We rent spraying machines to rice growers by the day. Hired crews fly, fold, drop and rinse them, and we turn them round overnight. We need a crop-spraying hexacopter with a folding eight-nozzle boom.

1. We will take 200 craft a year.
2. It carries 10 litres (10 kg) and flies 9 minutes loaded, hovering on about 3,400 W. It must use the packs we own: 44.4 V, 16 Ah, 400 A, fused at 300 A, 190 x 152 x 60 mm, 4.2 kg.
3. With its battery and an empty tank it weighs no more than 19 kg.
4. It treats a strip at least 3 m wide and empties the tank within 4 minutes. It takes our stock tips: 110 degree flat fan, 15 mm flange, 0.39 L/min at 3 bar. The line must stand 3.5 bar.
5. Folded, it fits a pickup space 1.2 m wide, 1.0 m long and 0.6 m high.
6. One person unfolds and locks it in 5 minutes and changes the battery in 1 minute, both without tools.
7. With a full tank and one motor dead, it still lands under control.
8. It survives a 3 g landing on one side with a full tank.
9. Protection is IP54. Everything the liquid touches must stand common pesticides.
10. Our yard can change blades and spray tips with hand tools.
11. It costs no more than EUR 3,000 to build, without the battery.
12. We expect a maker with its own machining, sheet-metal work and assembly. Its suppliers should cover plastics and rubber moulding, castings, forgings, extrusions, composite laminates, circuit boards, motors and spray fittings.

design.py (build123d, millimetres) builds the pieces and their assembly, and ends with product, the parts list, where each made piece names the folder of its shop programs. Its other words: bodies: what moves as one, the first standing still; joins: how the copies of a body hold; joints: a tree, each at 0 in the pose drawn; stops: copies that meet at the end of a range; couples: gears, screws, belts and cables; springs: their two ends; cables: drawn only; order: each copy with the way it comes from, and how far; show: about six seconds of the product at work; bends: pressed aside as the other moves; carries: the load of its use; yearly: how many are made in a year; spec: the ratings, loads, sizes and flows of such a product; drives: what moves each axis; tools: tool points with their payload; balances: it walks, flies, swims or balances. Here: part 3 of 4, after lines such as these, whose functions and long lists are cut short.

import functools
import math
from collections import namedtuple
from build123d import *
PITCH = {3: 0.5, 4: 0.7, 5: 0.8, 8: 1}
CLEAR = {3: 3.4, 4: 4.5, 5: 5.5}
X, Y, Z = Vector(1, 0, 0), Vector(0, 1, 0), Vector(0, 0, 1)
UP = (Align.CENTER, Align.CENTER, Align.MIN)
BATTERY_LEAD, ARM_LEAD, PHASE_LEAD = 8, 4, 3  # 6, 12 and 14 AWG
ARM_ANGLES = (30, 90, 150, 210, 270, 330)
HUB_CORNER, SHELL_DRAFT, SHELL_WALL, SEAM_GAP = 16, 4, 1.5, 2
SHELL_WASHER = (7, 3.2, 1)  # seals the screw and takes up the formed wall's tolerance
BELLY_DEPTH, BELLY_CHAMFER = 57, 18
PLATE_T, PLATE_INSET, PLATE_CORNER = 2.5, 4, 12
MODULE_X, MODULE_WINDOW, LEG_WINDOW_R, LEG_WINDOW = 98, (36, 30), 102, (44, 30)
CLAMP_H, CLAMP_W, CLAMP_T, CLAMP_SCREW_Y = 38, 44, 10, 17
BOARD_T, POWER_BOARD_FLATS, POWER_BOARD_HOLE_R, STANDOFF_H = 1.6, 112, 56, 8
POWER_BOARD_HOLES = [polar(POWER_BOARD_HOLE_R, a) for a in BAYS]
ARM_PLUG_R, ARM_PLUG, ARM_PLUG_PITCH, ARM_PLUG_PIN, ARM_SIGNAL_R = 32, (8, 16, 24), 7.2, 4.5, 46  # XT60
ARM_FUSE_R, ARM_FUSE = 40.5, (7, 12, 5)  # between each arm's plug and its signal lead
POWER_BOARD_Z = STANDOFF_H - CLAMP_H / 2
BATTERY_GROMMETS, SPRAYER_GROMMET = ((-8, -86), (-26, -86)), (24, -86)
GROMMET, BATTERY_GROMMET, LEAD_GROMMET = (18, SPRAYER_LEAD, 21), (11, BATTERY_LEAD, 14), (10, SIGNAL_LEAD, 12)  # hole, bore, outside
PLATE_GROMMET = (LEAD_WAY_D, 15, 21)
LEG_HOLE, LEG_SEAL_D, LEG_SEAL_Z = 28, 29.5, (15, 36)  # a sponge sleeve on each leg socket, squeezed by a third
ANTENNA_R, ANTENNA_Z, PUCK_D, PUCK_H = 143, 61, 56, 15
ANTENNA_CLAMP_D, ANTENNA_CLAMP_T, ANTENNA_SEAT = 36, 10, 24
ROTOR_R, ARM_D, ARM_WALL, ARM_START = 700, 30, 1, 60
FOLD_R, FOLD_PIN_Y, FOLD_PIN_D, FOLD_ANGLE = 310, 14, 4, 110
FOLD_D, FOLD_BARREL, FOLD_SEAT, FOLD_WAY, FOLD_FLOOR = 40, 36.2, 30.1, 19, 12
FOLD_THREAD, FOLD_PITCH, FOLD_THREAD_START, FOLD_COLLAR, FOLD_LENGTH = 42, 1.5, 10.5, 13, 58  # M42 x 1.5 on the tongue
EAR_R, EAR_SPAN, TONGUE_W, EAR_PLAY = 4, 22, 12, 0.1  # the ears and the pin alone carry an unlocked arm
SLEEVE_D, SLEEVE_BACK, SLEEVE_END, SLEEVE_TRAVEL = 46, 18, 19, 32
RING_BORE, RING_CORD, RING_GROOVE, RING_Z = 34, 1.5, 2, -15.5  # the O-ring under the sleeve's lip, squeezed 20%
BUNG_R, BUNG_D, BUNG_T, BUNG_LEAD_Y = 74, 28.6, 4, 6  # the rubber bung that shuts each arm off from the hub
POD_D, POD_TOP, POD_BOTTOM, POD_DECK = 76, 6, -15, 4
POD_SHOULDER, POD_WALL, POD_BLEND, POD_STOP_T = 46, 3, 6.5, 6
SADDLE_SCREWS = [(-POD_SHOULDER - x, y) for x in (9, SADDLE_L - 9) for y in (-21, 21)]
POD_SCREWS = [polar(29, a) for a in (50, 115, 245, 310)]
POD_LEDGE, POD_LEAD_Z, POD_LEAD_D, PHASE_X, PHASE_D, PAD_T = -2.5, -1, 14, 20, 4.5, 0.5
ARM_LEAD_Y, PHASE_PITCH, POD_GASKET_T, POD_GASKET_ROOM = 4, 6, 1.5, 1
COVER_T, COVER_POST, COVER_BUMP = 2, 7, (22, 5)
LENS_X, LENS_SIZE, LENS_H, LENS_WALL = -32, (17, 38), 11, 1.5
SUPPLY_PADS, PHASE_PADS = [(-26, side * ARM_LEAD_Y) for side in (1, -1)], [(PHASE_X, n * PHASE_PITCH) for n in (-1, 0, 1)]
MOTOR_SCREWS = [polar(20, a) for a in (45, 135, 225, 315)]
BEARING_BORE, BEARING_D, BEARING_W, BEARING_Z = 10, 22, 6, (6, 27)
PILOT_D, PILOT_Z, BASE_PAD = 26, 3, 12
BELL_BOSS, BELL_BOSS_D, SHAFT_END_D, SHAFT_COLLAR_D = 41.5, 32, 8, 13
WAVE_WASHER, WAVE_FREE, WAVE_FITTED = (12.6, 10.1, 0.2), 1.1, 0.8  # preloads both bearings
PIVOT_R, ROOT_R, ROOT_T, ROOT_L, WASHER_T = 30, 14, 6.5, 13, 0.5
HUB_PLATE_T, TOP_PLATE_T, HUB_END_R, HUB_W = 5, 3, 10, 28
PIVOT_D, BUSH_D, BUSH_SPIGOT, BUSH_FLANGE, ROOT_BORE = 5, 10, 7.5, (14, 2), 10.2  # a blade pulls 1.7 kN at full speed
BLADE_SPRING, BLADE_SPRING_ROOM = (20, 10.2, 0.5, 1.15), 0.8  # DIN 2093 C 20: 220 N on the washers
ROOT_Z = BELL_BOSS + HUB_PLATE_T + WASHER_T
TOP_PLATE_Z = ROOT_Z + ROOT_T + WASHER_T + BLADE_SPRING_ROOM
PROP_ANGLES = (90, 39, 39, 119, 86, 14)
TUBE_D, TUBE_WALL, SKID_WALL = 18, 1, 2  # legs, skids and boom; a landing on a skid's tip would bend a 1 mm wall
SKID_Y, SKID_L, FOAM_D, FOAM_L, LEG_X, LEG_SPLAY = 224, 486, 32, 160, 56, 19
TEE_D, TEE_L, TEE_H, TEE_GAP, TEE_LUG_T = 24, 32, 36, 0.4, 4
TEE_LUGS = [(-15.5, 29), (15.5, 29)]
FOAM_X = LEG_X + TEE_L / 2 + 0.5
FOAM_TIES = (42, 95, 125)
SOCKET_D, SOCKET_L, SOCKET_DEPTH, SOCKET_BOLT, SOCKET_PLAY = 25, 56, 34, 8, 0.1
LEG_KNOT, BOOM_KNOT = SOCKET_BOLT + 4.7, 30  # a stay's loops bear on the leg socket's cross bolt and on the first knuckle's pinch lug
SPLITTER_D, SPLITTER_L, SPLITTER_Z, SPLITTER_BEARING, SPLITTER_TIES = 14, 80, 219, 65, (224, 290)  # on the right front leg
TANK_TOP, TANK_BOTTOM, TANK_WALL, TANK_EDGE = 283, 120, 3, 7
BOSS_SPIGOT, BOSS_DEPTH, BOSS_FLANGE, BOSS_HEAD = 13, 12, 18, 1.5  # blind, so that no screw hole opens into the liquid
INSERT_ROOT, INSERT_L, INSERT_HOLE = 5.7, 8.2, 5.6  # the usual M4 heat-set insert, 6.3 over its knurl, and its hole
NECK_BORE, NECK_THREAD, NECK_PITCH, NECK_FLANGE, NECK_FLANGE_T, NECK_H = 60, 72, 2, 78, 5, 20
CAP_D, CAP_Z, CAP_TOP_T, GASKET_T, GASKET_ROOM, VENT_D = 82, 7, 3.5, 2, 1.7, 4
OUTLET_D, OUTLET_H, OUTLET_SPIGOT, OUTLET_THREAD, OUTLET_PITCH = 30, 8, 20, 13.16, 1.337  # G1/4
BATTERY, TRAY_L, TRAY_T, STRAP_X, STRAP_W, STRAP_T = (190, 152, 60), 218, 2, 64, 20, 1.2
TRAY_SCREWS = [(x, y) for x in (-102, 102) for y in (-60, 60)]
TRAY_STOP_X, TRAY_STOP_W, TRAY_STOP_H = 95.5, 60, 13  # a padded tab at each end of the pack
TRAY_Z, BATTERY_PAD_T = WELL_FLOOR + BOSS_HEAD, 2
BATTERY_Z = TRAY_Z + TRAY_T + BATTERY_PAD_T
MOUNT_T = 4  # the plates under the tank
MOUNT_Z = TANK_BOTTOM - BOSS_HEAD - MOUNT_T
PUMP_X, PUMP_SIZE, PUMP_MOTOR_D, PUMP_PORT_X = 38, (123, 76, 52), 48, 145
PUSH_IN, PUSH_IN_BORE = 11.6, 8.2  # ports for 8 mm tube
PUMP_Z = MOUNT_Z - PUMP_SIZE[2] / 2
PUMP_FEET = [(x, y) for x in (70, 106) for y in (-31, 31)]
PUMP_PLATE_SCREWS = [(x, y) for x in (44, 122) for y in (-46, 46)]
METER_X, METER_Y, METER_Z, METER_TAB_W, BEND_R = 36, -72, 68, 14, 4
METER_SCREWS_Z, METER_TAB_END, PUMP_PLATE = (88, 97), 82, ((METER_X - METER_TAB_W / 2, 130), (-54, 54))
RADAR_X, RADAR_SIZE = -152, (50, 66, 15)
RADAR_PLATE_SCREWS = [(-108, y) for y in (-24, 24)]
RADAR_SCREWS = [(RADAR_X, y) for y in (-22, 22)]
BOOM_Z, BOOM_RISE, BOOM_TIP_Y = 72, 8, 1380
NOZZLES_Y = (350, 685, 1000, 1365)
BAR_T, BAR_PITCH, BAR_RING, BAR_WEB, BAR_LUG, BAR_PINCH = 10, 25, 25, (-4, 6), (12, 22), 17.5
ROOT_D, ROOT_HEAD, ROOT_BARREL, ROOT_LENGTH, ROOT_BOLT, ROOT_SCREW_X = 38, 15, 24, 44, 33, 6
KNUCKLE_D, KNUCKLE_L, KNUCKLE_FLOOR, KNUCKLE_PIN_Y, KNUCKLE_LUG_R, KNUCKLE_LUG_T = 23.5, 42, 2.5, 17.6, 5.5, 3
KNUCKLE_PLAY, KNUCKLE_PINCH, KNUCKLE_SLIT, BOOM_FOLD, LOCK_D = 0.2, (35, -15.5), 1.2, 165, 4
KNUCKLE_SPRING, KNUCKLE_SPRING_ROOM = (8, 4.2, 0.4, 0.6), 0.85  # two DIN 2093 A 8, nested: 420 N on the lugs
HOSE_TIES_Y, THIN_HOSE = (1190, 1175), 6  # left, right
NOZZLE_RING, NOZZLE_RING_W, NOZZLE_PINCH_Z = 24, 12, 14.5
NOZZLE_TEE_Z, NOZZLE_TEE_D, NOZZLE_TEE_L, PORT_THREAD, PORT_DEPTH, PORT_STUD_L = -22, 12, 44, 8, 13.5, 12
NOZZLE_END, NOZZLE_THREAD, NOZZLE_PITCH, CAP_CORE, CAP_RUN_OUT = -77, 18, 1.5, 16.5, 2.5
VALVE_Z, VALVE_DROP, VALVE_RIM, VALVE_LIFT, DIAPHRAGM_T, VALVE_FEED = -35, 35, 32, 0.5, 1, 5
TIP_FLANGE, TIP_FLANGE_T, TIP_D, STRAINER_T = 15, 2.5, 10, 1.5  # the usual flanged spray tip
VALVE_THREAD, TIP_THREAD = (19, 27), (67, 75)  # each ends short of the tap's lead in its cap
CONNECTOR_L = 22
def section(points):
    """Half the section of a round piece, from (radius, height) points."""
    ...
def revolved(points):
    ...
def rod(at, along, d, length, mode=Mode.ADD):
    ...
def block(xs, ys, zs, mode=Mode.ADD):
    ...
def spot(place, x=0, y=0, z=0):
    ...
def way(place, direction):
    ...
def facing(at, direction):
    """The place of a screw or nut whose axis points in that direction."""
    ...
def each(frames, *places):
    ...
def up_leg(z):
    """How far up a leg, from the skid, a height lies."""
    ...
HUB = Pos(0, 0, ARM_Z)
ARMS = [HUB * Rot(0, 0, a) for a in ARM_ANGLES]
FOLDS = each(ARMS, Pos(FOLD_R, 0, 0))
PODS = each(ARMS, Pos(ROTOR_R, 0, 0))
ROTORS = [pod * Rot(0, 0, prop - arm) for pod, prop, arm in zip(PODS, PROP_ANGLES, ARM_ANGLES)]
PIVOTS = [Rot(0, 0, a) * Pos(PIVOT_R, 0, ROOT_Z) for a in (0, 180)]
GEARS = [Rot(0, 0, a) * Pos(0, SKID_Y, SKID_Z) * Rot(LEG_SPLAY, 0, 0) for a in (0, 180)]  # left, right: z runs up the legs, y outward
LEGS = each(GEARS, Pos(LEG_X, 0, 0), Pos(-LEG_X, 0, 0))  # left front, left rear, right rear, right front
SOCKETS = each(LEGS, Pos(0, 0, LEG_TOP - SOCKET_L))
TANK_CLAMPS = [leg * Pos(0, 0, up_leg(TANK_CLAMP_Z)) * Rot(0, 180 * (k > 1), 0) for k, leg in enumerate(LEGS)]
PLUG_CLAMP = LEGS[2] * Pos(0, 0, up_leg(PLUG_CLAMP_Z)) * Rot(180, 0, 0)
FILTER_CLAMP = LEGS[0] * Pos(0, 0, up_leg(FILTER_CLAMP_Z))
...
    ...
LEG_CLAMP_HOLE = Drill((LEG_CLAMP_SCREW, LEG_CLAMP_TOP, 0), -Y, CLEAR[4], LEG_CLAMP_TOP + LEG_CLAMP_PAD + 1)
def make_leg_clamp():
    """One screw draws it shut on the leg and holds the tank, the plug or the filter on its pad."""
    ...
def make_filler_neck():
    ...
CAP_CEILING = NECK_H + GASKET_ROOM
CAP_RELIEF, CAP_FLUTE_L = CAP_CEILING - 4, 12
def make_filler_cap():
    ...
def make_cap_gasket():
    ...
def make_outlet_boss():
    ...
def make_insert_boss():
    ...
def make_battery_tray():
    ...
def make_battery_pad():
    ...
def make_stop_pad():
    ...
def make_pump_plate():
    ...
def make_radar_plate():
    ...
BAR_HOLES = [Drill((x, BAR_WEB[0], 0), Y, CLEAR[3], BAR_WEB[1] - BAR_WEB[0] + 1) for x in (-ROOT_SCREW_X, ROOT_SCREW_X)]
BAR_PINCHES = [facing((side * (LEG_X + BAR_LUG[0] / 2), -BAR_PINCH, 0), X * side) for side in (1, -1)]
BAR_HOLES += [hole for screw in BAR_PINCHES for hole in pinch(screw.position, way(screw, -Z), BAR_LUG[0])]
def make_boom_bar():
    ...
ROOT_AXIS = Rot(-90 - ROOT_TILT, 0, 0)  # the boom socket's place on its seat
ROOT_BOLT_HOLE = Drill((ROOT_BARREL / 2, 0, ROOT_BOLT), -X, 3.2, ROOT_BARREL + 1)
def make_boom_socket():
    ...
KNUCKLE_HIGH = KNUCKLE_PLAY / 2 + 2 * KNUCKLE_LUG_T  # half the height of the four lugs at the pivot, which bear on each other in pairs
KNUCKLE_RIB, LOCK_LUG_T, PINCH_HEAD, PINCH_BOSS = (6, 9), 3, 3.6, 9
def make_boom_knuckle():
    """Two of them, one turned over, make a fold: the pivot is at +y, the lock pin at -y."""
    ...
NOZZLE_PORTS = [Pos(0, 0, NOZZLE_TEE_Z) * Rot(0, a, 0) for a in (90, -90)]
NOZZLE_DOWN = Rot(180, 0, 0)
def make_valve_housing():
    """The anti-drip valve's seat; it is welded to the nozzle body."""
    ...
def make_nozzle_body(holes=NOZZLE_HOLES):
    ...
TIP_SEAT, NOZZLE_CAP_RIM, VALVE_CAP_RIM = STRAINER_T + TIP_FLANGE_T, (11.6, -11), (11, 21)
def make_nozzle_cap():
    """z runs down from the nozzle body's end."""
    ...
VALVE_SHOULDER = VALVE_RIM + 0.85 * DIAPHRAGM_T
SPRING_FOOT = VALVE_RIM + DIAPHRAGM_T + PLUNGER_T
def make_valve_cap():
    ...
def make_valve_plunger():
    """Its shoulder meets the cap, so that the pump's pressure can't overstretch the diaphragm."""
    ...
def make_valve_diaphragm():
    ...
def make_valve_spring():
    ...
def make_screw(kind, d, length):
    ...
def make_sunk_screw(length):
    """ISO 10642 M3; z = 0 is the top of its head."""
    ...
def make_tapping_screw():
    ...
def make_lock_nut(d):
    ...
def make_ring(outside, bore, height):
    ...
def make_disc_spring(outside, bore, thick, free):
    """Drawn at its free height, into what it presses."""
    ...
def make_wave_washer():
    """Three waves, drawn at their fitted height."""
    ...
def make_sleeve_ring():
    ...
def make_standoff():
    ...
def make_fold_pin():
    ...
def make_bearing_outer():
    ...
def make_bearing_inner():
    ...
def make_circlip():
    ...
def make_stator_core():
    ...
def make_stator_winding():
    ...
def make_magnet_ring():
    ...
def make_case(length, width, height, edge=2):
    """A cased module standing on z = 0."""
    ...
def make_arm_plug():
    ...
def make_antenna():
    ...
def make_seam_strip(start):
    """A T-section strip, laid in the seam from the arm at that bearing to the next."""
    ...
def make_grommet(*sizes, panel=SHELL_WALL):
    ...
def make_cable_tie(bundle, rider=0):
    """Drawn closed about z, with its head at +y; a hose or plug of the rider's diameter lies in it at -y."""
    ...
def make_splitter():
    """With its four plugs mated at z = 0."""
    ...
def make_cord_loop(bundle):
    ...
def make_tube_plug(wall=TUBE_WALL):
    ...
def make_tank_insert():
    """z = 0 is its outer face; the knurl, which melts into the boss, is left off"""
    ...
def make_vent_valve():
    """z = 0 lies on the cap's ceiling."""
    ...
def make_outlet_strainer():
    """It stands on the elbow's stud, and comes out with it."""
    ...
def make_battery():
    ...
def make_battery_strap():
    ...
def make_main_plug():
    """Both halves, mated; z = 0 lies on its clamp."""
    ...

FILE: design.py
def make_pump():
    """About the motor's axis, which is x."""
    length, width, height = PUMP_SIZE
    head = PUMP_PORT_X - 18
    with BuildPart() as pump:
        block((head, PUMP_X + length - 3), (-25, 25), (-height / 2, height / 2 - 4))
        fillet(pump.edges().filter_by(Axis.X), 7)
        rod((PUMP_X, 0, 0), X, PUMP_MOTOR_D, 60)
        block((PUMP_X + 56, head), (-23, 23), (-23, 22))
        rod((head, 0, -2), X, 28, PUMP_X + length - head)
        for y in (-18, 18):
            for z in (-19, 15):
                rod((head, y, z), X, 6, PUMP_X + length - head - 1)  # the head's screws
        block((PUMP_FEET[0][0] - 7, PUMP_FEET[-1][0] + 7), (-width / 2, width / 2), (height / 2 - 4, height / 2))
        rod((PUMP_PORT_X, -width / 2, 0), Y, PUSH_IN, width)
        for side in (1, -1):
            rod((PUMP_PORT_X, side * width / 2, 0), Y * -side, PUSH_IN_BORE, 12, Mode.SUBTRACT)
        rod((PUMP_PORT_X, -width / 2, 0), Y, 6, width, Mode.SUBTRACT)
        rod((PUMP_X, 0, 0), X, 6.06, head - PUMP_X - 2, Mode.SUBTRACT)
        rod((PUMP_X + 12, 0, 0), X, 25, 38, Mode.SUBTRACT)
        rod((PUMP_X + 68, 0, 0), X, 24, 10, Mode.SUBTRACT)
        for x, y in PUMP_FEET:
            rod((x, y, 0), Z, CLEAR[4], height, Mode.SUBTRACT)
    return pump.part


def make_pump_rotor():
    with BuildPart() as rotor:
        rod((PUMP_X + 4.1, 0, 0), X, 6, PUMP_PORT_X - PUMP_X - 24.2)
        rod((PUMP_X + 13, 0, 0), X, 24, 36)
        rod((PUMP_X + 69, 0, 1.5), X, 19, 8)  # the eccentric that works the diaphragm
    return rotor.part


METER_PORT, METER_MIDDLE = 26, -11


def make_flow_meter():
    """y = 0 lies on the tab."""
    with BuildPart() as meter:
        rod((0, 0, 0), -Y, 28, 22)
        fillet(meter.edges().sort_by(Axis.Y)[0], 3)
        block((-5.5, 5.5), (-3, 0), (0, METER_SCREWS_Z[1] - METER_Z + 5))
        rod((-METER_PORT, METER_MIDDLE, 0), X, PUSH_IN, 2 * METER_PORT)
        for side in (1, -1):
            rod((side * METER_PORT, METER_MIDDLE, 0), X * -side, PUSH_IN_BORE, 12, Mode.SUBTRACT)
        rod((-METER_PORT, METER_MIDDLE, 0), X, 6, 2 * METER_PORT, Mode.SUBTRACT)
        for z in METER_SCREWS_Z:
            rod((0, 0, z - METER_Z), -Y, CLEAR[3], 3, Mode.SUBTRACT)
    return meter.part


FILTER_MIDDLE, FILTER_H = -22, 44
FILTER_PORTS = [((28, 12, FILTER_MIDDLE), X), ((-9, FILTER_H / 2 + 8, FILTER_MIDDLE + 8), Y), ((-9, FILTER_H / 2 + 8, FILTER_MIDDLE - 8), Y), ((10, FILTER_H / 2 + 8, FILTER_MIDDLE), Y)]  # in, left, right, bleed


def make_line_filter():
    """z = 0 lies on its clamp, and y runs down the leg."""
    with BuildPart() as bowl:
        rod((0, -FILTER_H / 2, FILTER_MIDDLE), Y, 38, FILTER_H)
        fillet(bowl.edges().sort_by(Axis.Y)[0], 7)
        rod((0, 0, 0), -Z, 12, 10)
        for at, along in FILTER_PORTS:
            rod(at, -along, PUSH_IN, 14)
        rod((0, 6 - FILTER_H / 2, FILTER_MIDDLE), Y, 24, FILTER_H - 10, Mode.SUBTRACT)
        for (at, along), mouth in zip(FILTER_PORTS, (PUSH_IN_BORE,) * 3 + (PUSH_IN_BORE - 2,)):
            rod(at, -along, 5, 20, Mode.SUBTRACT)
            rod(at, -along, mouth, 10, Mode.SUBTRACT)
        rod((0, 0, 0), -Z, 4, 8.5, Mode.SUBTRACT)
    return bowl.part


def make_radar():
    """It hangs under z = 0."""
    with BuildPart() as radar:
        Box(*RADAR_SIZE, align=(Align.CENTER, Align.CENTER, Align.MAX))
        fillet(radar.edges().filter_by(Axis.Z), 6)
        chamfer(radar.edges().group_by(Axis.Z)[0], 1.5)
        for _, y in RADAR_SCREWS:
            rod((0, y, 0), -Z, 3, 8, Mode.SUBTRACT)
    return radar.part


SENSOR_H = 5


def make_level_sensor():
    return revolved([(CLEAR[4] / 2, SENSOR_H), (11, SENSOR_H), (12, SENSOR_H - 1), (12, 0), (BOSS_FLANGE / 2 + 0.2, 0), (BOSS_FLANGE / 2 + 0.2, BOSS_HEAD),
                     (CLEAR[4] / 2, BOSS_HEAD)])


ELBOW_AXIS, ELBOW_REACH = 15.5, 23.5


def make_outlet_elbow():
    with BuildPart() as elbow:
        with BuildSketch():
            RegularPolygon(8, 6, major_radius=False)
        extrude(amount=5.5)
        rod((0, 0, 0), -Z, OUTLET_THREAD, 7)
        rod((0, 0, 0), Z, 14.6, ELBOW_AXIS + 7.3)
        rod((0, 0, ELBOW_AXIS), X, 14, ELBOW_REACH - 2.5)
        rod((0, 0, ELBOW_AXIS), X, 12, ELBOW_REACH)
        rod((0, 0, -7), Z, 5.6, ELBOW_AXIS + 10, Mode.SUBTRACT)
        rod((0, 0, ELBOW_AXIS), X, 5, ELBOW_REACH, Mode.SUBTRACT)
        rod((5, 0, ELBOW_AXIS), X, 8.2, ELBOW_REACH, Mode.SUBTRACT)
    return elbow.part


def make_hose_connector(hose):
    r, bore = hose / 2 + 1.8, hose / 2 + 0.1
    with BuildPart() as connector:
        revolve(section([(2.3, -PORT_STUD_L), (PORT_THREAD / 2, -PORT_STUD_L), (PORT_THREAD / 2, 0), (r, 0), (r, CONNECTOR_L - 3), (r - 1, CONNECTOR_L - 3),
                         (r - 1, CONNECTOR_L - 1.5), (r, CONNECTOR_L - 1.5),
                         (r, CONNECTOR_L), (bore, CONNECTOR_L), (bore, 6), (2.3, 6)]), Axis.Z)
    return connector.part


def make_port_plug():
    with BuildPart() as plug:
        with BuildSketch():
            RegularPolygon(5, 6, major_radius=False)
        extrude(amount=4)
        rod((0, 0, 0), -Z, PORT_THREAD, PORT_STUD_L)
    return plug.part


def make_tip_strainer():
    """z runs down from the nozzle body's end."""
    with BuildPart() as strainer:
        revolve(section([(0, -19), (4, -19), (4, 0), (TIP_FLANGE / 2, 0), (TIP_FLANGE / 2, STRAINER_T), (3, STRAINER_T), (3, -18), (0, -18)]), Axis.Z)
        with Locations((0, 0, -16)):
            Box(10, 1.5, 13, align=UP, mode=Mode.SUBTRACT)
            Box(1.5, 10, 13, align=UP, mode=Mode.SUBTRACT)
    return strainer.part


def make_spray_tip():
    with BuildPart() as tip:
        revolve(section([(2.5, STRAINER_T), (TIP_FLANGE / 2, STRAINER_T), (TIP_FLANGE / 2, TIP_SEAT), (TIP_D / 2, TIP_SEAT), (TIP_D / 2, 9), (3.5, 10),
                         (0.4, 10), (0.4, 7.5), (2.5, 6)]), Axis.Z)
        block((-6, 6), (-0.6, 0.6), (8.2, 11), Mode.SUBTRACT)  # the slot that spreads the fan along the boom
    return tip.part


def make_lock_pin():
    r = LOCK_D / 2
    return revolved([(0, -10), (r - 0.6, -10), (r, -9), (r, 0), (4.5, 0), (4.5, 1.5), (2.5, 2.5), (2.5, 6), (4.5, 7), (4.5, 9), (0, 9)])


# ==== Where the small parts stand
def screw_of(hole, proud=0):
    """The place of the screw that goes into a hole, its head proud of the mouth by what it clamps."""
    along = Vector(hole.along).normalized()
    return facing(Vector(hole.at) - along * proud, -along)


def nut_of(hole, grip):
    return facing(Vector(hole.at) + Vector(hole.along) * grip, hole.along)


ALONG_X, UPSIDE_DOWN = Rot(0, 90, 0), Rot(180, 0, 0)
FORKS, TONGUES = each(FOLDS, ALONG_X), each(FOLDS, Rot(0, -90, 0))
SIDE_ARMS = [ARMS[1], ARMS[4]]
ANTENNAS = each(SIDE_ARMS, Pos(ANTENNA_R, 0, 0))
PLATE_FACE = CLAMP_H / 2 + PLATE_T
TEES = each(LEGS, Rot(90, 0, 0), Rot(0, 0, 180) * Rot(90, 0, 0))  # inner half, outer half
TEE_LUG_TOP, TEE_BOSS_TOP = TEE_GAP + TEE_LUG_T, TEE_D / 2 + 0.5
SKID_ENDS = each(GEARS, ALONG_X, Rot(0, -90, 0))
BARS = each(GEARS, *[Pos(0, 0, up_leg(BOOM_Z) + z) for z in (BAR_PITCH / 2, -BAR_PITCH / 2)])
BOOM_SOCKETS = each(ROOT_SEATS, ROOT_AXIS)
KNUCKLE_HALVES = each(KNUCKLES, Rot(0, 180, 0), Location())  # inner half, outer half
KNUCKLE_TOPS = [math.copysign(1, way(knuckle, Z).Z) for knuckle in KNUCKLES]
LOCK_PINS = [knuckle * Pos(0, -KNUCKLE_PIN_Y, up * (KNUCKLE_PLAY / 2 + LOCK_LUG_T)) * Rot(90 - 90 * up, 0, 0) for knuckle, up in zip(KNUCKLES, KNUCKLE_TOPS)]
PIVOT_BOLTS = [knuckle * Pos(0, KNUCKLE_PIN_Y, 0) * Rot(90 - 90 * up, 0, 0) for knuckle, up in zip(KNUCKLES, KNUCKLE_TOPS)]
VALVES = each(NOZZLES, VALVE)
NOZZLE_ENDS = each(NOZZLES, Pos(0, 0, NOZZLE_END) * NOZZLE_DOWN)
STAY_LEGS = each(SOCKETS, Pos(0, 0, LEG_KNOT))
STAY_BOOMS = [boom * Pos(BOOM_JOINTS[0] - BOOM_KNOT, 0, 0) * ALONG_X for boom in BOOMS]
POWER_BOARD = HUB * Pos(0, 0, POWER_BOARD_Z)
BOARD_TOP = POWER_BOARD_Z + BOARD_T
MODULES = {"Flight controller": (POWER_BOARD * Pos(0, 0, BOARD_T), (38, 28, 15)), "Power module": (HUB * Pos(-MODULE_X, 0, -CLAMP_H / 2), (30, 24, 12)), "Receiver": (HUB * Pos(MODULE_X, 0, -CLAMP_H / 2), (30, 22, 11))}
MAIN_PLUG, FILTER = PLUG_CLAMP * CLAMP_FOOT, FILTER_CLAMP * CLAMP_FOOT
PUMP, METER, ELBOW = Pos(0, 0, PUMP_Z), Pos(METER_X, METER_Y, METER_Z), OUTLET * Pos(0, 0, OUTLET_H) * Rot(0, 0, 135)

LEG_CLAMPS = TANK_CLAMPS + [PLUG_CLAMP, FILTER_CLAMP]
SPLITTER_LEG = LEGS[3] * Rot(0, 0, SPLITTER_BEARING + 90)
SPLITTER = SPLITTER_LEG * Pos(0, -(TUBE_D + SPLITTER_D) / 2, up_leg(SPLITTER_Z)) * Rot(0, 0, -SPLITTER_BEARING - 90)
HOSE_TIES = [boom * Pos(out_boom(y), 0, 0) * ALONG_X * Rot(0, 0, 90) for boom, y in zip(BOOMS, HOSE_TIES_Y)]


def port(side, nozzle, outward):
    """The mouth of a nozzle's tee, pointing along the boom."""
    return BOOMS[side] * Pos(out_boom(NOZZLES_Y[nozzle]), 0, 0) * NOZZLE_PORTS[not outward] * Pos(0, 0, NOZZLE_TEE_L / 2)


WIDE_PORTS, THIN_PORTS = ((0, False), (0, True), (1, False), (1, True), (2, False)), ((2, True), (3, False))

if __name__ == "__main__":
    hub_spacer, arm_clamp, arm_seal, leg_clamp = make_hub_spacer(), make_arm_clamp(), make_arm_seal(), make_leg_clamp()
    antenna_clamp, antenna_stalk, antenna, arm_plug, standoff, grommet = make_antenna_clamp(), make_antenna_stalk(), make_antenna(), make_arm_plug(), make_standoff(), make_grommet(*GROMMET)
    inner_tube, outer_tube, fork, tongue, fold_pin, sleeve = make_inner_arm_tube(), make_outer_arm_tube(), make_fold_fork(), make_fold_tongue(), make_fold_pin(), make_lock_sleeve()
    pod, pod_cap, cover, lens, controller, pad = make_motor_pod(), make_pod_cap(), make_pod_cover(), make_lamp_lens(), make_motor_controller(), make_thermal_pad()
    base, bell, shaft, circlip, core, winding, magnets = make_motor_base(), make_motor_bell(), make_motor_shaft(), make_circlip(), make_stator_core(), make_stator_winding(), make_magnet_ring()
    bearing_outer, bearing_inner, washer = make_bearing_outer(), make_bearing_inner(), make_ring(2 * HUB_END_R, ROOT_BORE, WASHER_T)
    prop_hub, prop_plate, bush, blade_ccw, blade_cw = make_propeller_hub(), make_propeller_plate(), make_blade_bush(), make_blade_ccw(), make_blade_cw()
    leg_socket, leg, tee, skid, foam, tube_plug, skid_plug = make_leg_socket(), make_leg(), make_tee_half(), make_skid(), make_skid_foam(), make_tube_plug(), make_tube_plug(SKID_WALL)
    foam_tie, tube_tie, leg_loop, boom_loop = make_cable_tie(FOAM_D - 1.6), make_cable_tie(TUBE_D, SPLITTER_D), make_cord_loop(SOCKET_D), make_cord_loop(KNUCKLE_D)
    insert, strap, bar, boom_socket, knuckle, lock_pin = make_tank_insert(), make_battery_strap(), make_boom_bar(), make_boom_socket(), make_boom_knuckle(), make_lock_pin()
    root_tube, middle_tube, tip_tube, insert_boss = make_boom_root_tube(), make_boom_middle_tube(), make_boom_tip_tube(), make_insert_boss()
    end_strip, side_strip, lead_grommet = make_seam_strip(ARM_ANGLES[-1]), make_seam_strip(ARM_ANGLES[0]), make_grommet(*LEAD_GROMMET)
    nozzle, valve_housing, nozzle_cap, strainer, tip, port_plug = make_nozzle_body(), make_valve_housing(), make_nozzle_cap(), make_tip_strainer(), make_spray_tip(), make_port_plug()
    valve_cap, plunger, diaphragm, spring, wide_connector, thin_connector = make_valve_cap(), make_valve_plunger(), make_valve_diaphragm(), make_valve_spring(), make_hose_connector(8), make_hose_connector(6)
    phase_sleeve, lead_sleeve = make_ring(PHASE_D + 0.2, PHASE_LEAD, BASE_PAD - POD_TOP + POD_DECK), lead_disc(POD_LEAD_D + 0.3, POD_LEAD_HOLE.depth, 0, ARM_LEAD_Y)
    bung, leg_seal, pod_gasket, sleeve_ring, battery_grommet = make_arm_bung(), make_leg_seal(), make_pod_gasket(), make_sleeve_ring(), make_grommet(*BATTERY_GROMMET)
    wave_washer, blade_spring, knuckle_spring, hose_tie = make_wave_washer(), make_disc_spring(*BLADE_SPRING), make_disc_spring(*KNUCKLE_SPRING), make_cable_tie(TUBE_D, THIN_HOSE)
    nut_3, nut_4, tapping, shell_washer = make_lock_nut(3), make_lock_nut(4), make_tapping_screw(), make_ring(*SHELL_WASHER)
    stop_pad, plate_grommet, arm_fuse = make_stop_pad(), make_grommet(*PLATE_GROMMET, panel=PLATE_T), make_case(*ARM_FUSE, 1)
    button, socket_head = functools.partial(make_screw, "ISO7380"), functools.partial(make_screw, "ISO4762")
    assembly = Compound(children=[
        HUB * Pos(0, 0, -PLATE_FACE) * make_bottom_plate(),  # Bottom plate-1
        HUB * Pos(0, 0, CLAMP_H / 2) * make_top_plate(),  # Top plate-1
        HUB * make_canopy(),  # Canopy-1
        HUB * make_belly_pan(),  # Belly pan-1
        *[place * arm_clamp for place in CLAMP_PLACES],  # Arm clamp
        *[place * socket_head(3, 12) for place in each(CLAMP_PLACES, screw_of(ARM_CLAMP_HOLES[-1]))],  # Arm clamp screw
        *[HUB * place * hub_spacer for place in SPACERS],  # Hub spacer
        *[HUB * Pos(p.X, p.Y, -PLATE_FACE) * UPSIDE_DOWN * make_sunk_screw(10) for p in PLATE_POSTS],  # Bottom plate screw
        *[HUB * Pos(p.X, p.Y, -PLATE_FACE) * UPSIDE_DOWN * make_sunk_screw(10) for p in ARM_KEYS],  # Arm key screw
        *[HUB * Pos(p.X, p.Y, PLATE_FACE) * make_sunk_screw(10) for p in PLATE_POSTS],  # Top plate screw
        *[HUB * place * Pos(0, 0, SHELL_WALL) * shell_washer for place in each(SHELL_SPACERS, *SHELL_SCREWS)],  # Shell washer
        *[HUB * place * Pos(0, 0, SHELL_WALL + 0.95 * SHELL_WASHER[2]) * button(3, 10) for place in each(SHELL_SPACERS, *SHELL_SCREWS)],  # Shell screw
        *[arm * Pos(dict(WALLS)[a], 0, 0) * ALONG_X * arm_seal for arm, a in zip(ARMS, ARM_ANGLES)],  # Arm seal
        HUB * Pos(*SPRAYER_GROMMET, -BELLY_DEPTH) * grommet,  # Grommet-1
        *[HUB * Pos(x, y, -BELLY_DEPTH) * battery_grommet for x, y in BATTERY_GROMMETS],  # Battery grommet
        *[HUB * place * lead_grommet for place in LEAD_GROMMETS],  # Lead grommet
        *[HUB * Pos(x, y, -PLATE_FACE) * plate_grommet for x, y in LEAD_WAYS],  # Plate grommet
        *[HUB * Rot(0, 0, a) * end_strip for a in (0, 180)],  # End seam strip
        *[HUB * Rot(*turn) * side_strip for turn in ((0, 0, 0), (0, 180, 0), (0, 0, 180), (180, 0, 0))],  # Side seam strip
        *[HUB * Pos(x, y, -CLAMP_H / 2) * standoff for x, y in POWER_BOARD_HOLES],  # Standoff
        *[HUB * Pos(x, y, -PLATE_FACE) * UPSIDE_DOWN * button(3, 6) for x, y in POWER_BOARD_HOLES],  # Standoff screw
        *[POWER_BOARD * Pos(x, y, BOARD_T) * button(3, 5) for x, y in POWER_BOARD_HOLES],  # Power board screw
        POWER_BOARD * make_power_board(),  # Power board-1
        *[place * arm_plug for place in each(ARMS, Pos(ARM_PLUG_R, 0, BOARD_TOP))],  # Arm plug
        *[place * arm_fuse for place in each(ARMS, Pos(ARM_FUSE_R, 0, BOARD_TOP))],  # Arm fuse
        MODULES["Flight controller"][0] * make_case(*MODULES["Flight controller"][1]),  # Flight controller-1
        MODULES["Power module"][0] * make_case(*MODULES["Power module"][1]),  # Power module-1
        MODULES["Receiver"][0] * make_case(*MODULES["Receiver"][1]),  # Receiver-1
        *[place * antenna_clamp for place in ANTENNAS],  # Antenna clamp
        *[place * socket_head(3, 12) for place in each(ANTENNAS, screw_of(ANTENNA_CLAMP_HOLES[-1]))],  # Antenna clamp screw
        *[place * antenna_stalk for place in each(ANTENNAS, Pos(0, 0, ANTENNA_SEAT))],  # Antenna stalk
        *[place * antenna for place in each(ANTENNAS, Pos(0, 0, ANTENNA_Z))],  # Antenna
        *[place * inner_tube for place in each(ARMS, Pos(ARM_START, 0, 0) * ALONG_X)],  # Inner arm tube
        *[place * bung for place in each(ARMS, Pos(BUNG_R, 0, 0) * ALONG_X)],  # Arm bung
        *[place * fork for place in FORKS],  # Fold fork
        *[place * sleeve_ring for place in each(FORKS, Pos(0, 0, RING_Z))],  # Sleeve O-ring
        *[place * socket_head(3, 5) for place in each(FORKS, *map(screw_of, FORK_HOLES[1:]))],  # Fork screw
        *[place * fold_pin for place in each(FOLDS, Pos(0, FOLD_PIN_Y, -EAR_SPAN / 2))],  # Fold pin
        *[place * tongue for place in TONGUES],  # Fold tongue
        *[place * button(3, 5) for place in each(TONGUES, *map(screw_of, TONGUE_HOLES[1:]))],  # Tongue screw
        *[place * sleeve for place in FORKS],  # Lock sleeve
        *[place * outer_tube for place in each(FOLDS, Pos(FOLD_FLOOR, 0, 0) * ALONG_X)],  # Outer arm tube
        *[place * pod for place in PODS],  # Motor pod
        *[place * pod_cap for place in each(PODS, Pos(-POD_SHOULDER, 0, 0))],  # Pod cap
        *[place * socket_head(3, 12) for place in each(PODS, *[Pos(x, y, CAP_TOP) for x, y in SADDLE_SCREWS])],  # Pod cap screw
        *[place * button(3, 4) for place in each(PODS, screw_of(POD_KEY_HOLE))],  # Pod key screw
        *[place * pad for place in each(PODS, Pos(0, 0, CONTROLLER_Z))],  # Thermal pad
        *[place * controller for place in each(PODS, Pos(0, 0, CONTROLLER_Z) * UPSIDE_DOWN)],  # Motor controller
        *[place * cover for place in each(PODS, Pos(0, 0, COVER_Z))],  # Pod cover
        *[place * pod_gasket for place in each(PODS, Pos(0, 0, COVER_Z))],  # Pod gasket
        *[place * lens for place in each(PODS, Pos(LENS_X, 0, COVER_Z))],  # Lamp lens
        *[place * button(3, 20) for place in each(PODS, *[Pos(x, y, COVER_Z - COVER_T) * UPSIDE_DOWN for x, y in POD_SCREWS])],  # Pod cover screw
        *[place * base for place in PODS],  # Motor base
        *[place * button(4, 10) for place in each(PODS, *[Pos(x, y, POD_TOP - POD_DECK) * UPSIDE_DOWN for x, y in MOTOR_SCREWS])],  # Motor screw
        *[place * phase_sleeve for place in each(PODS, *[Pos(x, y, POD_TOP - POD_DECK) for x, y in PHASE_PADS])],  # Phase sleeve
        *[place * lead_sleeve for place in each(PODS, Pos(POD_LEAD_HOLE.at) * ALONG_X)],  # Lead sleeve
        *[place * core for place in PODS],  # Stator core
        *[place * winding for place in PODS],  # Stator winding
        *[place * bearing_outer for place in each(PODS, *[Pos(0, 0, z) for z in BEARING_Z])],  # Bearing outer ring
        *[place * bearing_inner for place in each(PODS, *[Pos(0, 0, z) for z in BEARING_Z])],  # Bearing inner ring
        *[place * shaft for place in ROTORS],  # Motor shaft
        *[place * wave_washer for place in each(ROTORS, Pos(0, 0, BASE_TOP))],  # Wave washer
        *[place * circlip for place in each(ROTORS, Pos(0, 0, CIRCLIP_SEAT[0]))],  # Shaft circlip
        *[place * bell for place in ROTORS],  # Motor bell
        *[place * magnets for place in ROTORS],  # Magnet ring
        *[place * prop_hub for place in ROTORS],  # Propeller hub
        *[place * prop_plate for place in each(ROTORS, Pos(0, 0, TOP_PLATE_Z))],  # Propeller plate
        *[place * socket_head(4, 16) for place in each(ROTORS, *[screw_of(well, -well.depth) for well in HUB_SCREW_WELLS])],  # Hub screw
        *[place * button(4, 20) for place in each(ROTORS, Pos(0, 0, TOP_PLATE_Z + TOP_PLATE_T))],  # Hub centre screw
        *[place * button(PIVOT_D, 12) for place in each(ROTORS, *[Pos(x, 0, TOP_PLATE_Z + TOP_PLATE_T) for x in (PIVOT_R, -PIVOT_R)])],  # Pivot screw
        *[place * washer for place in each(each(ROTORS, *PIVOTS), Pos(0, 0, -WASHER_T), Pos(0, 0, ROOT_T))],  # Blade washer
        *[place * blade_spring for place in each(each(ROTORS, *PIVOTS), Pos(0, 0, ROOT_T + WASHER_T))],  # Blade spring
        *[place * bush for place in each(each(ROTORS, *PIVOTS), Pos(0, 0, BELL_BOSS - ROOT_Z))],  # Blade bush
        *[place * blade_ccw for place in each(ROTORS[0::2], *PIVOTS)],  # Blade CCW
        *[place * blade_cw for place in each(ROTORS[1::2], *PIVOTS)],  # Blade CW
        *[place * leg_socket for place in SOCKETS],  # Leg socket
        *[place * leg_seal for place in each(SOCKETS, Pos(0, 0, LEG_SEAL_Z[0]))],  # Leg seal
        *[Pos(p + Z * PLATE_T) * button(3, 10) for p in SOCKET_POSTS],  # Leg socket screw
        *[place * socket_head(3, 30) for place in each(SOCKETS, screw_of(SOCKET_BOLT_HOLE))],  # Leg bolt
        *[place * nut_3 for place in each(SOCKETS, nut_of(SOCKET_BOLT_HOLE, SOCKET_D))],  # Leg nut
        *[place * leg for place in each(LEGS, Pos(0, 0, LEG_START))],  # Leg
        *[place * leg_clamp for place in LEG_CLAMPS],  # Leg clamp
        *[place * socket_head(4, 20) for place in each(LEG_CLAMPS, screw_of(LEG_CLAMP_HOLE))],  # Leg clamp screw
        *[place * tee for place in TEES],  # Tee half
        *[place * button(3, 14) for place in each(TEES[1::2], *[Pos(x, y, TEE_LUG_TOP) for x, y in TEE_LUGS])],  # Tee screw
        *[place * nut_3 for place in each(TEES[0::2], *[Pos(x, y, TEE_LUG_TOP) for x, y in TEE_LUGS])],  # Tee nut
        *[place * button(3, 30) for place in each(TEES[1::2], Pos(0, 0, TEE_BOSS_TOP))],  # Skid bolt
        *[place * nut_3 for place in each(TEES[0::2], Pos(0, 0, TEE_BOSS_TOP))],  # Skid nut
        *[place * skid for place in each(GEARS, Rot(90, 0, 0) * ALONG_X * Pos(0, 0, -SKID_L / 2))],  # Skid
        *[place * foam for place in each(SKID_ENDS, Pos(0, 0, FOAM_X))],  # Skid foam
        *[place * skid_plug for place in each(SKID_ENDS, Pos(0, 0, SKID_L / 2))],  # Skid plug
        *[place * foam_tie for place in each(SKID_ENDS, *[Pos(0, 0, FOAM_X + x) * Rot(0, 0, 180) for x in FOAM_TIES])],  # Foam tie
        *[SPLITTER_LEG * Pos(0, 0, up_leg(z)) * tube_tie for z in SPLITTER_TIES],  # Tube tie
        SPLITTER * make_splitter(),  # Sprayer plug-1
        HOSE_TIES[0] * hose_tie,  # Black hose tie-1
        HOSE_TIES[1] * hose_tie,  # White hose tie-1
        *[place * leg_loop for place in STAY_LEGS],  # Leg stay knot
        *[place * boom_loop for place in STAY_BOOMS],  # Boom stay knot
        Location() * make_tank(),  # Tank-1
        *[place * insert_boss for place in INSERTS],  # Insert boss
        *[place * insert for place in each(INSERTS, Pos(0, 0, BOSS_HEAD))],  # Tank insert
        FILLER * make_filler_neck(),  # Filler neck-1
        FILLER * make_filler_cap(),  # Filler cap-1
        FILLER * Pos(0, 0, CAP_CEILING - GASKET_T) * make_cap_gasket(),  # Cap gasket-1
        FILLER * Pos(0, 0, CAP_CEILING) * make_vent_valve(),  # Vent valve-1
        OUTLET * make_outlet_boss(),  # Outlet boss-1
        ELBOW * make_outlet_elbow(),  # Outlet elbow-1
        ELBOW * make_outlet_strainer(),  # Outlet strainer-1
        LEVEL_SENSOR * make_level_sensor(),  # Level sensor-1
        LEVEL_SENSOR * Pos(0, 0, SENSOR_H) * button(4, 10),  # Sensor screw-1
        Pos(0, 0, TRAY_Z) * make_battery_tray(),  # Battery tray-1
        *[Pos(x, y, TRAY_Z + TRAY_T) * button(4, 8) for x, y in TRAY_SCREWS],  # Tray screw
        Pos(0, 0, TRAY_Z + TRAY_T) * make_battery_pad(),  # Battery pad-1
        *[Rot(0, 0, a) * Pos(TRAY_STOP_X, 0, TRAY_Z) * Rot(0, -90, 0) * stop_pad for a in (0, 180)],  # Stop pad
        Pos(0, 0, BATTERY_Z) * make_battery(),  # Battery-1
        *[Pos(x, 0, TRAY_Z) * strap for x in (-STRAP_X, STRAP_X)],  # Battery strap
        MAIN_PLUG * make_main_plug(),  # Main plug-1
        Pos(0, 0, MOUNT_Z) * make_pump_plate(),  # Pump plate-1
        Pos(0, 0, MOUNT_Z) * make_radar_plate(),  # Radar plate-1
        *[Pos(x, y, MOUNT_Z) * UPSIDE_DOWN * button(4, 10) for x, y in PUMP_PLATE_SCREWS + RADAR_PLATE_SCREWS],  # Mount screw
        PUMP * make_pump(),  # Pump-1
        PUMP * make_pump_rotor(),  # Pump rotor-1
        *[Pos(x, y, MOUNT_Z - 4) * UPSIDE_DOWN * button(4, 8) for x, y in PUMP_FEET],  # Pump screw
        METER * make_flow_meter(),  # Flow meter-1
        *[facing((METER_X, METER_Y - 3, z), -Y) * button(3, 6) for z in METER_SCREWS_Z],  # Meter screw
        FILTER * make_line_filter(),  # Line filter-1
        Pos(RADAR_X, 0, MOUNT_Z) * make_radar(),  # Height radar-1
        *[Pos(x, y, MOUNT_Z + MOUNT_T) * button(3, 10) for x, y in RADAR_SCREWS],  # Radar screw
        *[place * bar for place in BARS],  # Boom bar
        *[place * socket_head(3, 12) for place in each(BARS, *BAR_PINCHES)],  # Bar screw
        *[place * boom_socket for place in BOOM_SOCKETS],  # Boom socket
        *[place * socket_head(3, 16) for place in each(BARS, *map(screw_of, BAR_HOLES[:2]))],  # Boom socket screw
        *[place * socket_head(3, 30) for place in each(BOOM_SOCKETS, screw_of(ROOT_BOLT_HOLE))],  # Boom bolt
        *[place * nut_3 for place in each(BOOM_SOCKETS, nut_of(ROOT_BOLT_HOLE, ROOT_BARREL))],  # Boom nut
        *[place * root_tube for place in each(BOOM_SOCKETS, Pos(0, 0, ROOT_HEAD))],  # Boom root tube
        *[place * middle_tube for place in each(BOOMS, *[Pos(start, 0, 0) * ALONG_X for start, _ in BOOM_CUTS[1:3]])],  # Boom middle tube
        *[place * tip_tube for place in each(BOOMS, Pos(BOOM_CUTS[3][0], 0, 0) * ALONG_X)],  # Boom tip tube
        *[place * tube_plug for place in each(BOOMS, Pos(BOOM_CUTS[3][1], 0, 0) * ALONG_X)],  # Boom plug
        *[place * knuckle for place in KNUCKLE_HALVES],  # Boom knuckle
        *[place * tapping for place in each(KNUCKLE_HALVES, Pos(*KNUCKLE_PINCH, PINCH_HEAD))],  # Knuckle screw
        *[place * button(4, 20) for place in each(PIVOT_BOLTS, Pos(0, 0, KNUCKLE_HIGH))],  # Knuckle bolt
        *[place * knuckle_spring for place in each(PIVOT_BOLTS, *[UPSIDE_DOWN * Pos(0, 0, KNUCKLE_HIGH + z) for z in (0, KNUCKLE_SPRING[2])])],  # Knuckle spring
        *[place * nut_4 for place in each(PIVOT_BOLTS, UPSIDE_DOWN * Pos(0, 0, KNUCKLE_HIGH + KNUCKLE_SPRING_ROOM))],  # Knuckle nut
        *[place * lock_pin for place in LOCK_PINS],  # Lock pin
        *[place * nozzle for place in NOZZLES],  # Nozzle body
        *[place * tapping for place in each(NOZZLES, facing((0, -PINCH_HEAD, NOZZLE_PINCH_Z), -Y))],  # Nozzle screw
        *[place * strainer for place in NOZZLE_ENDS],  # Tip strainer
        *[place * tip for place in NOZZLE_ENDS],  # Spray tip
        *[place * nozzle_cap for place in NOZZLE_ENDS],  # Nozzle cap
        *[place * valve_housing for place in VALVES],  # Valve housing
        *[place * diaphragm for place in each(VALVES, Pos(0, 0, VALVE_RIM))],  # Valve diaphragm
        *[place * plunger for place in each(VALVES, Pos(0, 0, VALVE_RIM + DIAPHRAGM_T))],  # Valve plunger
        *[place * spring for place in each(VALVES, Pos(0, 0, SPRING_FOOT))],  # Valve spring
        *[place * valve_cap for place in VALVES],  # Valve cap
        *[port(side, *which) * wide_connector for side in (0, 1) for which in WIDE_PORTS],  # Hose connector 8
        *[port(side, *which) * thin_connector for side in (0, 1) for which in THIN_PORTS],  # Hose connector 6
        *[port(side, 3, True) * port_plug for side in (0, 1)],  # Port plug
    ])


# ==== The product
def named(name, *numbers):
    return [f"{name}-{n + 1}" for n in numbers]


def share(name, k, count=1):
    """The copies of a piece that belong to the k-th arm, leg or side."""
    return named(name, *range(k * count, (k + 1) * count))


def one(name, k=0):
    return f"{name}-{k + 1}"


def made(name, material, finish, **more):
    return {name: {"folder": name.lower().replace(" ", "_"), "material": material, "finish": finish, **more}}


def bought(name, what, material, finish, grams, **more):
    return {name: {"bought": what, "material": material, "finish": finish, "grams": grams, **more}}


def standard(what, *names):
    return {name: {"bought": what, "material": "stainless steel 304", "finish": "blackened stainless steel"} for name in names}


def thread(male, d, pitch, start, end):
    return {"male": male, "d": d, "pitch": pitch, "from": list(start), "to": list(end)}


def axial(male, d, pitch, start, end):
    return thread(male, d, pitch, (0, 0, start), (0, 0, end))


ALU, SHEET_ALU, NYLON, BLACK, PLASTIC = "aluminium 6061-T6", "aluminium 5052-H32", "PA6-GF30", "#1d1e21 anodised aluminium", "#1b1b1d plastic"
HARD_ALU, SPRING_STEEL = "aluminium 7075-T6", "stainless spring steel 301"
TUBE_BLACK = "#26282d anodised aluminium"
MOTOR_KIT = "frameless brushless outrunner motor 6215, 150 rpm/V, 24 slots, 28 magnets, 44.4 V, 1.4 N m rated, 3 N m peak, varnished windings"

PUMP_UNIT = "brushless diaphragm pump with motor and controller, for 12S, 36 to 52 V 60 W, 5 L/min, 3.5 bar, IP67, 8 mm push-in ports"
SEAM_STRIP = "self-adhesive EPDM sponge sealing strip, T section 5 x 2.3, cut to length"
TUBE_PLUG, CABLE_TIE = "ribbed tube end plug for tube dia. 18 x 1", "cable tie 3.6 x 140, nylon, 180 N"
PORT_STUD = [axial(True, PORT_THREAD, 1, 0, -PORT_STUD_L)]
pieces = {
    **made("Bottom plate", ALU, BLACK), **made("Top plate", ALU, BLACK),
    **made("Leg seal", "foam", "black rubber"), **made("Pod gasket", "foam", "black rubber"),  # closed-cell EPDM
    **made("Canopy", "ASA", "#15161a plastic"), **made("Belly pan", "ASA", "#15161a plastic"),
    **made("Arm clamp", ALU, BLACK), **made("Hub spacer", ALU, BLACK), **made("Arm seal", "rubber EPDM", "black rubber"), **made("Arm bung", "rubber EPDM", "black rubber"),
    **made("Power board", "FR4", "green plastic"), **made("Motor controller", "FR4", "green plastic"), **made("Thermal pad", "silicone", "grey rubber"),
    **made("Antenna clamp", ALU, BLACK, threads=[axial(False, 5, PITCH[5], ANTENNA_SEAT, ARM_D / 2)]),
    **made("Antenna stalk", ALU, BLACK, threads=[axial(True, 5, PITCH[5], -2, -8)]),
    **made("Inner arm tube", ALU, TUBE_BLACK), **made("Outer arm tube", ALU, TUBE_BLACK),
    **made("Fold fork", HARD_ALU, BLACK),
    **made("Fold tongue", HARD_ALU, BLACK, threads=[axial(True, FOLD_THREAD, FOLD_PITCH, -FOLD_THREAD_START, -SLEEVE_END)]),
    **made("Lock sleeve", ALU, BLACK, threads=[axial(False, FOLD_THREAD, FOLD_PITCH, SLEEVE_END, FOLD_THREAD_START)]),
    **made("Motor pod", ALU, BLACK), **made("Pod cap", "aluminium 6063-T6", BLACK), **made("Pod cover", NYLON, PLASTIC),
    **made("Lamp lens", "PC", "#35e06a plastic"),
    **made("Motor base", ALU, BLACK), **made("Motor bell", ALU, BLACK), **made("Motor shaft", "stainless steel 303", "stainless steel"),
    **made("Propeller hub", ALU, BLACK), **made("Propeller plate", ALU, BLACK), **made("Blade bush", "stainless steel 303", "stainless steel"),
    **made("Blade CCW", NYLON, "#232426 plastic"), **made("Blade CW", NYLON, "#232426 plastic"),
    **made("Leg socket", ALU, BLACK), **made("Leg", ALU, TUBE_BLACK), **made("Leg clamp", ALU, BLACK), **made("Tee half", NYLON, PLASTIC),
    **made("Skid", HARD_ALU, TUBE_BLACK), **made("Skid foam", "foam", "#2e2e30 rubber"),
    **made("Tank", "HDPE", "#ece4cc plastic"), **made("Filler neck", "HDPE", "#ece4cc plastic",
                                                      threads=[axial(True, NECK_THREAD, NECK_PITCH, NECK_FLANGE_T + 4, NECK_H)]),
    **made("Filler cap", "PP", PLASTIC, threads=[axial(False, NECK_THREAD, NECK_PITCH, CAP_Z, CAP_RELIEF)]), **made("Cap gasket", "rubber FKM", "black rubber"),
    **made("Outlet boss", "HDPE", "#ece4cc plastic", threads=[axial(False, OUTLET_THREAD, OUTLET_PITCH, OUTLET_H, -TANK_WALL)]),
    **made("Insert boss", "HDPE", "#ece4cc plastic"),
    **made("Battery tray", SHEET_ALU, BLACK), **made("Battery pad", "foam", "black rubber"), **made("Stop pad", "foam", "black rubber"),
    **made("Pump plate", SHEET_ALU, BLACK),
    **made("Radar plate", SHEET_ALU, BLACK),
    **made("Boom bar", ALU, BLACK), **made("Boom socket", ALU, BLACK), **made("Boom knuckle", NYLON, PLASTIC),
    **made("Boom root tube", ALU, TUBE_BLACK), **made("Boom middle tube", ALU, TUBE_BLACK), **made("Boom tip tube", ALU, TUBE_BLACK),
    **made("Nozzle body", "PP-GF30", PLASTIC, threads=[axial(True, NOZZLE_THREAD, NOZZLE_PITCH, -TIP_THREAD[0], -TIP_THREAD[1]),
           *[thread(False, PORT_THREAD, 1, spot(p, z=NOZZLE_TEE_L / 2), spot(p, z=NOZZLE_TEE_L / 2 - PORT_DEPTH)) for p in NOZZLE_PORTS]]),
    **made("Valve housing", "PP-GF30", PLASTIC, threads=[axial(True, NOZZLE_THREAD, NOZZLE_PITCH, *VALVE_THREAD)]),
    **made("Nozzle cap", "PP", "#0c9a5c plastic", threads=[axial(False, NOZZLE_THREAD, NOZZLE_PITCH, NOZZLE_CAP_RIM[1], TIP_SEAT - CAP_RUN_OUT)]),
    **made("Valve cap", "PP", PLASTIC, threads=[axial(False, NOZZLE_THREAD, NOZZLE_PITCH, VALVE_CAP_RIM[1], VALVE_SHOULDER - CAP_RUN_OUT)]),
    **made("Valve plunger", "acetal (POM)", "white plastic"), **made("Valve diaphragm", "rubber FKM", "black rubber"),
    **made("Valve spring", "stainless steel 304", "stainless steel"),
    **standard("ISO7380 M3x5", "Power board screw", "Tongue screw"), **standard("ISO4762 M3x5", "Fork screw"),
    **standard("ISO7380 M3x6", "Standoff screw", "Meter screw"), **standard("ISO7380 M3x4", "Pod key screw"),
    **standard("ISO10642 M3x10", "Bottom plate screw", "Top plate screw", "Arm key screw"),
    **standard("ISO7380 M3x10", "Shell screw", "Radar screw", "Leg socket screw"),
    **standard("ISO7380 M3x14", "Tee screw"), **standard("ISO7380 M3x20", "Pod cover screw"), **standard("ISO7380 M3x30", "Skid bolt"),
    **standard("ISO7380 M4x8", "Tray screw", "Pump screw"), **standard("ISO7380 M4x10", "Motor screw", "Mount screw", "Sensor screw"),
    **standard("ISO7380 M5x12", "Pivot screw"), **standard("ISO4762 M4x16", "Hub screw"), **standard("ISO7380 M4x20", "Hub centre screw", "Knuckle bolt"),
    **standard("ISO4762 M3x12", "Arm clamp screw", "Antenna clamp screw", "Pod cap screw", "Bar screw"),
    **standard("ISO4762 M3x16", "Boom socket screw"), **standard("ISO4762 M3x30", "Leg bolt", "Boom bolt"), **standard("ISO4762 M4x20", "Leg clamp screw"),
    **standard("ISO10511 M3", "Leg nut", "Tee nut", "Skid nut", "Boom nut"), **standard("ISO10511 M4", "Knuckle nut"),
    **standard("TAPPING 2.9x13", "Knuckle screw", "Nozzle screw"),
    "Fold pin": {"bought": f"ISO2338 {FOLD_PIN_D}x{EAR_SPAN}"}, "Bearing outer ring": {"bought": "BEARING 6900"}, "Bearing inner ring": {"bought": "BEARING 6900"},
    **bought("Shaft circlip", "shaft circlip DIN 471 10 x 1, groove 9.6 x 1.1", "spring steel", "blackened spring steel", 0.43, flexible=True),
    **bought("Stator core", MOTOR_KIT, "steel", "steel", 140), **bought("Stator winding", MOTOR_KIT, "copper", "copper", 95),
    **bought("Magnet ring", MOTOR_KIT, "steel", "nickel", 78),
    **bought("Blade washer", "glass-filled ptfe washer M10, 10.2 x 20 x 0.5", "ptfe", "dark grey plastic", 0.26),
    **bought("Blade spring", "disc spring DIN 2093 C 20, 20 x 10.2 x 0.5, 254 N", SPRING_STEEL, "blackened steel", 0.9, flexible=True),
    **bought("Knuckle spring", "disc spring DIN 2093 A 8, 8 x 4.2 x 0.4, 210 N", SPRING_STEEL, "blackened steel", 0.11, flexible=True),
    **bought("Wave washer", f"wave washer 12.6 x 10.1 x 0.2, {WAVE_FREE} free, 15 N at {WAVE_FITTED}", SPRING_STEEL, "stainless steel", 0.07, flexible=True),
    **bought("Sleeve O-ring", "ORING 34x1.5", "rubber FKM", "black rubber", 0.36),
    **bought("Standoff", "hexagon standoff M3 x 8, female-female, 5.5 across flats, brass", "brass", "brass", 1.41,
             threads=[axial(False, 3, PITCH[3], z, STANDOFF_H / 2) for z in (0, STANDOFF_H)]),
    **bought("Arm plug", "XT60 connector pair, keyed, 60 A", "nylon", "#e8b414 plastic", 7),
    **bought("Arm fuse", "surface-mount fuse 60 A, 75 V DC, 12 x 7 x 5", "nylon", "white plastic", 1),
    **bought("Flight controller", "flight controller module with gyros, barometer and battery input, 5 V 2 W, on a damping pad", "aluminium", "dark grey paint", 40),
    **bought("Power module", "power module, 12S in, 5 V 3 A out", "aluminium", "dark grey paint", 25),
    **bought("Receiver", "radio receiver module 2.4 GHz, 5 V 0.5 W", "abs", PLASTIC, 14),
    **bought("Antenna", "GNSS antenna module with compass, 5 V 0.5 W", "abs", "#f0f0ea plastic", 38),
    **bought("Grommet", "slit rubber grommet for an 18 mm hole, 18 x 6, 1.5 mm panel", "rubber", "black rubber", 1.9, flexible=True),
    **bought("Battery grommet", "rubber grommet for an 11 mm hole, 11 x 8, 1.5 mm panel", "rubber", "black rubber", 0.8, flexible=True),
    **bought("Plate grommet", "rubber grommet for an 18 mm hole, 18 x 15, 2.5 mm panel", "rubber", "black rubber", 1, flexible=True),
    **bought("Lead grommet", "slit rubber grommet for a 10 mm hole, 10 x 2.4, 1.5 mm panel", "rubber", "black rubber", 0.6, flexible=True),
    **bought("Sprayer plug", "sealed connector, one 8-core lead to four keyed 3-pin plugs, 60 V 5 A, IP67", "pvc", PLASTIC, 18),
    **bought("Shell washer", "EPDM rubber sealing washer M3, 3.2 x 7 x 1", "rubber", "black rubber", 0.04),
    **bought("End seam strip", SEAM_STRIP, "foam", "black rubber", 0.4), **bought("Side seam strip", SEAM_STRIP, "foam", "black rubber", 0.4),
    **bought("Phase sleeve", "silicone cable bush 4.5 x 10, for a 3 mm lead", "silicone", "black rubber", 0.1),
    **bought("Lead sleeve", "three-hole silicone cable gland insert 14 x 4", "silicone", "black rubber", 0.6),
    **bought("Skid plug", f"ribbed tube end plug for tube dia. {TUBE_D} x {SKID_WALL}", "polyethylene", "dark grey plastic", 1.3), **bought("Boom plug", TUBE_PLUG, "polyethylene", PLASTIC, 1.4),
    **bought("Foam tie", CABLE_TIE, "pa66", "#d8d6cc plastic", 0.7, flexible=True), **bought("Tube tie", CABLE_TIE, "pa66", "#d8d6cc plastic", 0.6, flexible=True),
    **bought("White hose tie", CABLE_TIE, "pa66", "#d8d6cc plastic", 0.6, flexible=True), **bought("Black hose tie", CABLE_TIE, "pa66", PLASTIC, 0.6, flexible=True),
    **bought("Leg stay knot", "braided polyester cord 3 mm", "fabric", "#e0484c plastic", 0.5, flexible=True),
    **bought("Boom stay knot", "braided polyester cord 3 mm", "fabric", "#e0484c plastic", 0.6, flexible=True),
    **bought("Tank insert", "knurled brass heat-set insert M4, 8.2 long, for a 5.6 hole", "brass", "brass", 1, threads=[axial(False, 4, PITCH[4], 0, -INSERT_L)]),
    **bought("Vent valve", "duckbill valve for a 4 mm hole, FKM, lets air in at 5 mbar", "rubber", "black rubber", 0.2),
    **bought("Outlet strainer", "push-in suction strainer 50 mesh, 11 x 22", "pp", "white plastic", 0.8),
    **bought("Outlet elbow", "swivel push-in elbow G1/4, 8 mm tube, with O-ring, 10 bar", "pbt", PLASTIC, 21,
             threads=[axial(True, OUTLET_THREAD, OUTLET_PITCH, 0, -7)]),
    **bought("Level sensor", "capacitive level sensor, 5 V 0.05 W", "abs", PLASTIC, 6),
    **bought("Battery", "lithium polymer battery pack 12S 44.4 V 16 Ah, 25 C, with protection board, 300 A fuse and thermistor", "lithium polymer",
             "#d9d6cf plastic", 4200),
    **bought("Battery strap", "hook-and-loop webbing strap 20 x 500", "fabric", "#b9b9b4 plastic", 9, flexible=True),
    **bought("Main plug", "anti-spark battery connector pair, keyed, 10 mm contacts, 300 A, in a holder", "nylon", PLASTIC, 70, threads=[axial(False, 4, PITCH[4], 0, -9)]),
    **bought("Pump", PUMP_UNIT, "nylon", PLASTIC, 330), **bought("Pump rotor", PUMP_UNIT, "steel", "steel", 60),
    **bought("Flow meter", "turbine flow meter 0.3 to 6 L/min, 5 V 0.05 W, 8 mm push-in ports", "pom", "#ecebdf plastic", 28),
    **bought("Line filter", "line filter 80 mesh, 8 bar, with 8 mm push-in inlet, two outlets and a hand bleed valve", "pp", "#2a261e plastic", 42,
             threads=[axial(False, 4, PITCH[4], 0, -8.5)]),
    **bought("Height radar", "height radar module 24 GHz, 5 V 1.5 W, IP67", "abs", PLASTIC, 60,
             threads=[thread(False, 3, PITCH[3], (0, y, 0), (0, y, -8)) for _, y in RADAR_SCREWS]),
    **bought("Lock pin", "detent pin 4 x 10 with knob, stainless", "stainless steel", "blackened steel", 3.5),
    **bought("Tip strainer", "nozzle strainer 100 mesh with gasket", "pp", "blue plastic", 1),
    **bought("Spray tip", "flat fan spray tip 110 degrees, size 01, 0.39 L/min at 3 bar", "stainless steel", "stainless steel", 5),
    **bought("Hose connector 8", "push-in fitting M8 x 1, 8 mm tube, straight, with O-ring, 10 bar", "pbt", PLASTIC, 4, threads=PORT_STUD),
    **bought("Hose connector 6", "push-in fitting M8 x 1, 6 mm tube, straight, with O-ring, 10 bar", "pbt", PLASTIC, 3, threads=PORT_STUD),
    **bought("Port plug", "screw plug M8 x 1 with seal", "pbt", PLASTIC, 1, threads=PORT_STUD)}

SIX, SIDES, SIDE_NAMES = range(len(ARMS)), (0, 1), ("left", "right")
bodies, joins, joints, couples, stops, drives, springs, bends = {"frame": []}, [], [], [], [], [], [], []


def blade(k, n):
    return one("Blade CW" if k % 2 else "Blade CCW", k // 2 * 2 + n)


def turned_to(angle):
    return (angle + 180) % 360 - 180


def parked(k):
    """Both blades of a propeller laid back along its arm."""
    return {f"rotor {k + 1}": turned_to(ARM_ANGLES[k] + 90 - PROP_ANGLES[k]), f"blade {k + 1}a": 90, f"blade {k + 1}b": -90}


def hinge(name, on, moves, place, **more):
    return {"name": name, "type": "hinge", "on": on, "moves": moves, "at": place.position, "axis": way(place, Z), **more}


# A rotor lifts 44 N at 3300 rpm and 1.4 N m (hover at 27 kg), and 95 N at 4900 rpm and 3 N m.
# Every screw in a tapped metal hole is set with medium threadlocker.
SLEEVE_TURN = 360 * SLEEVE_TRAVEL / FOLD_PITCH
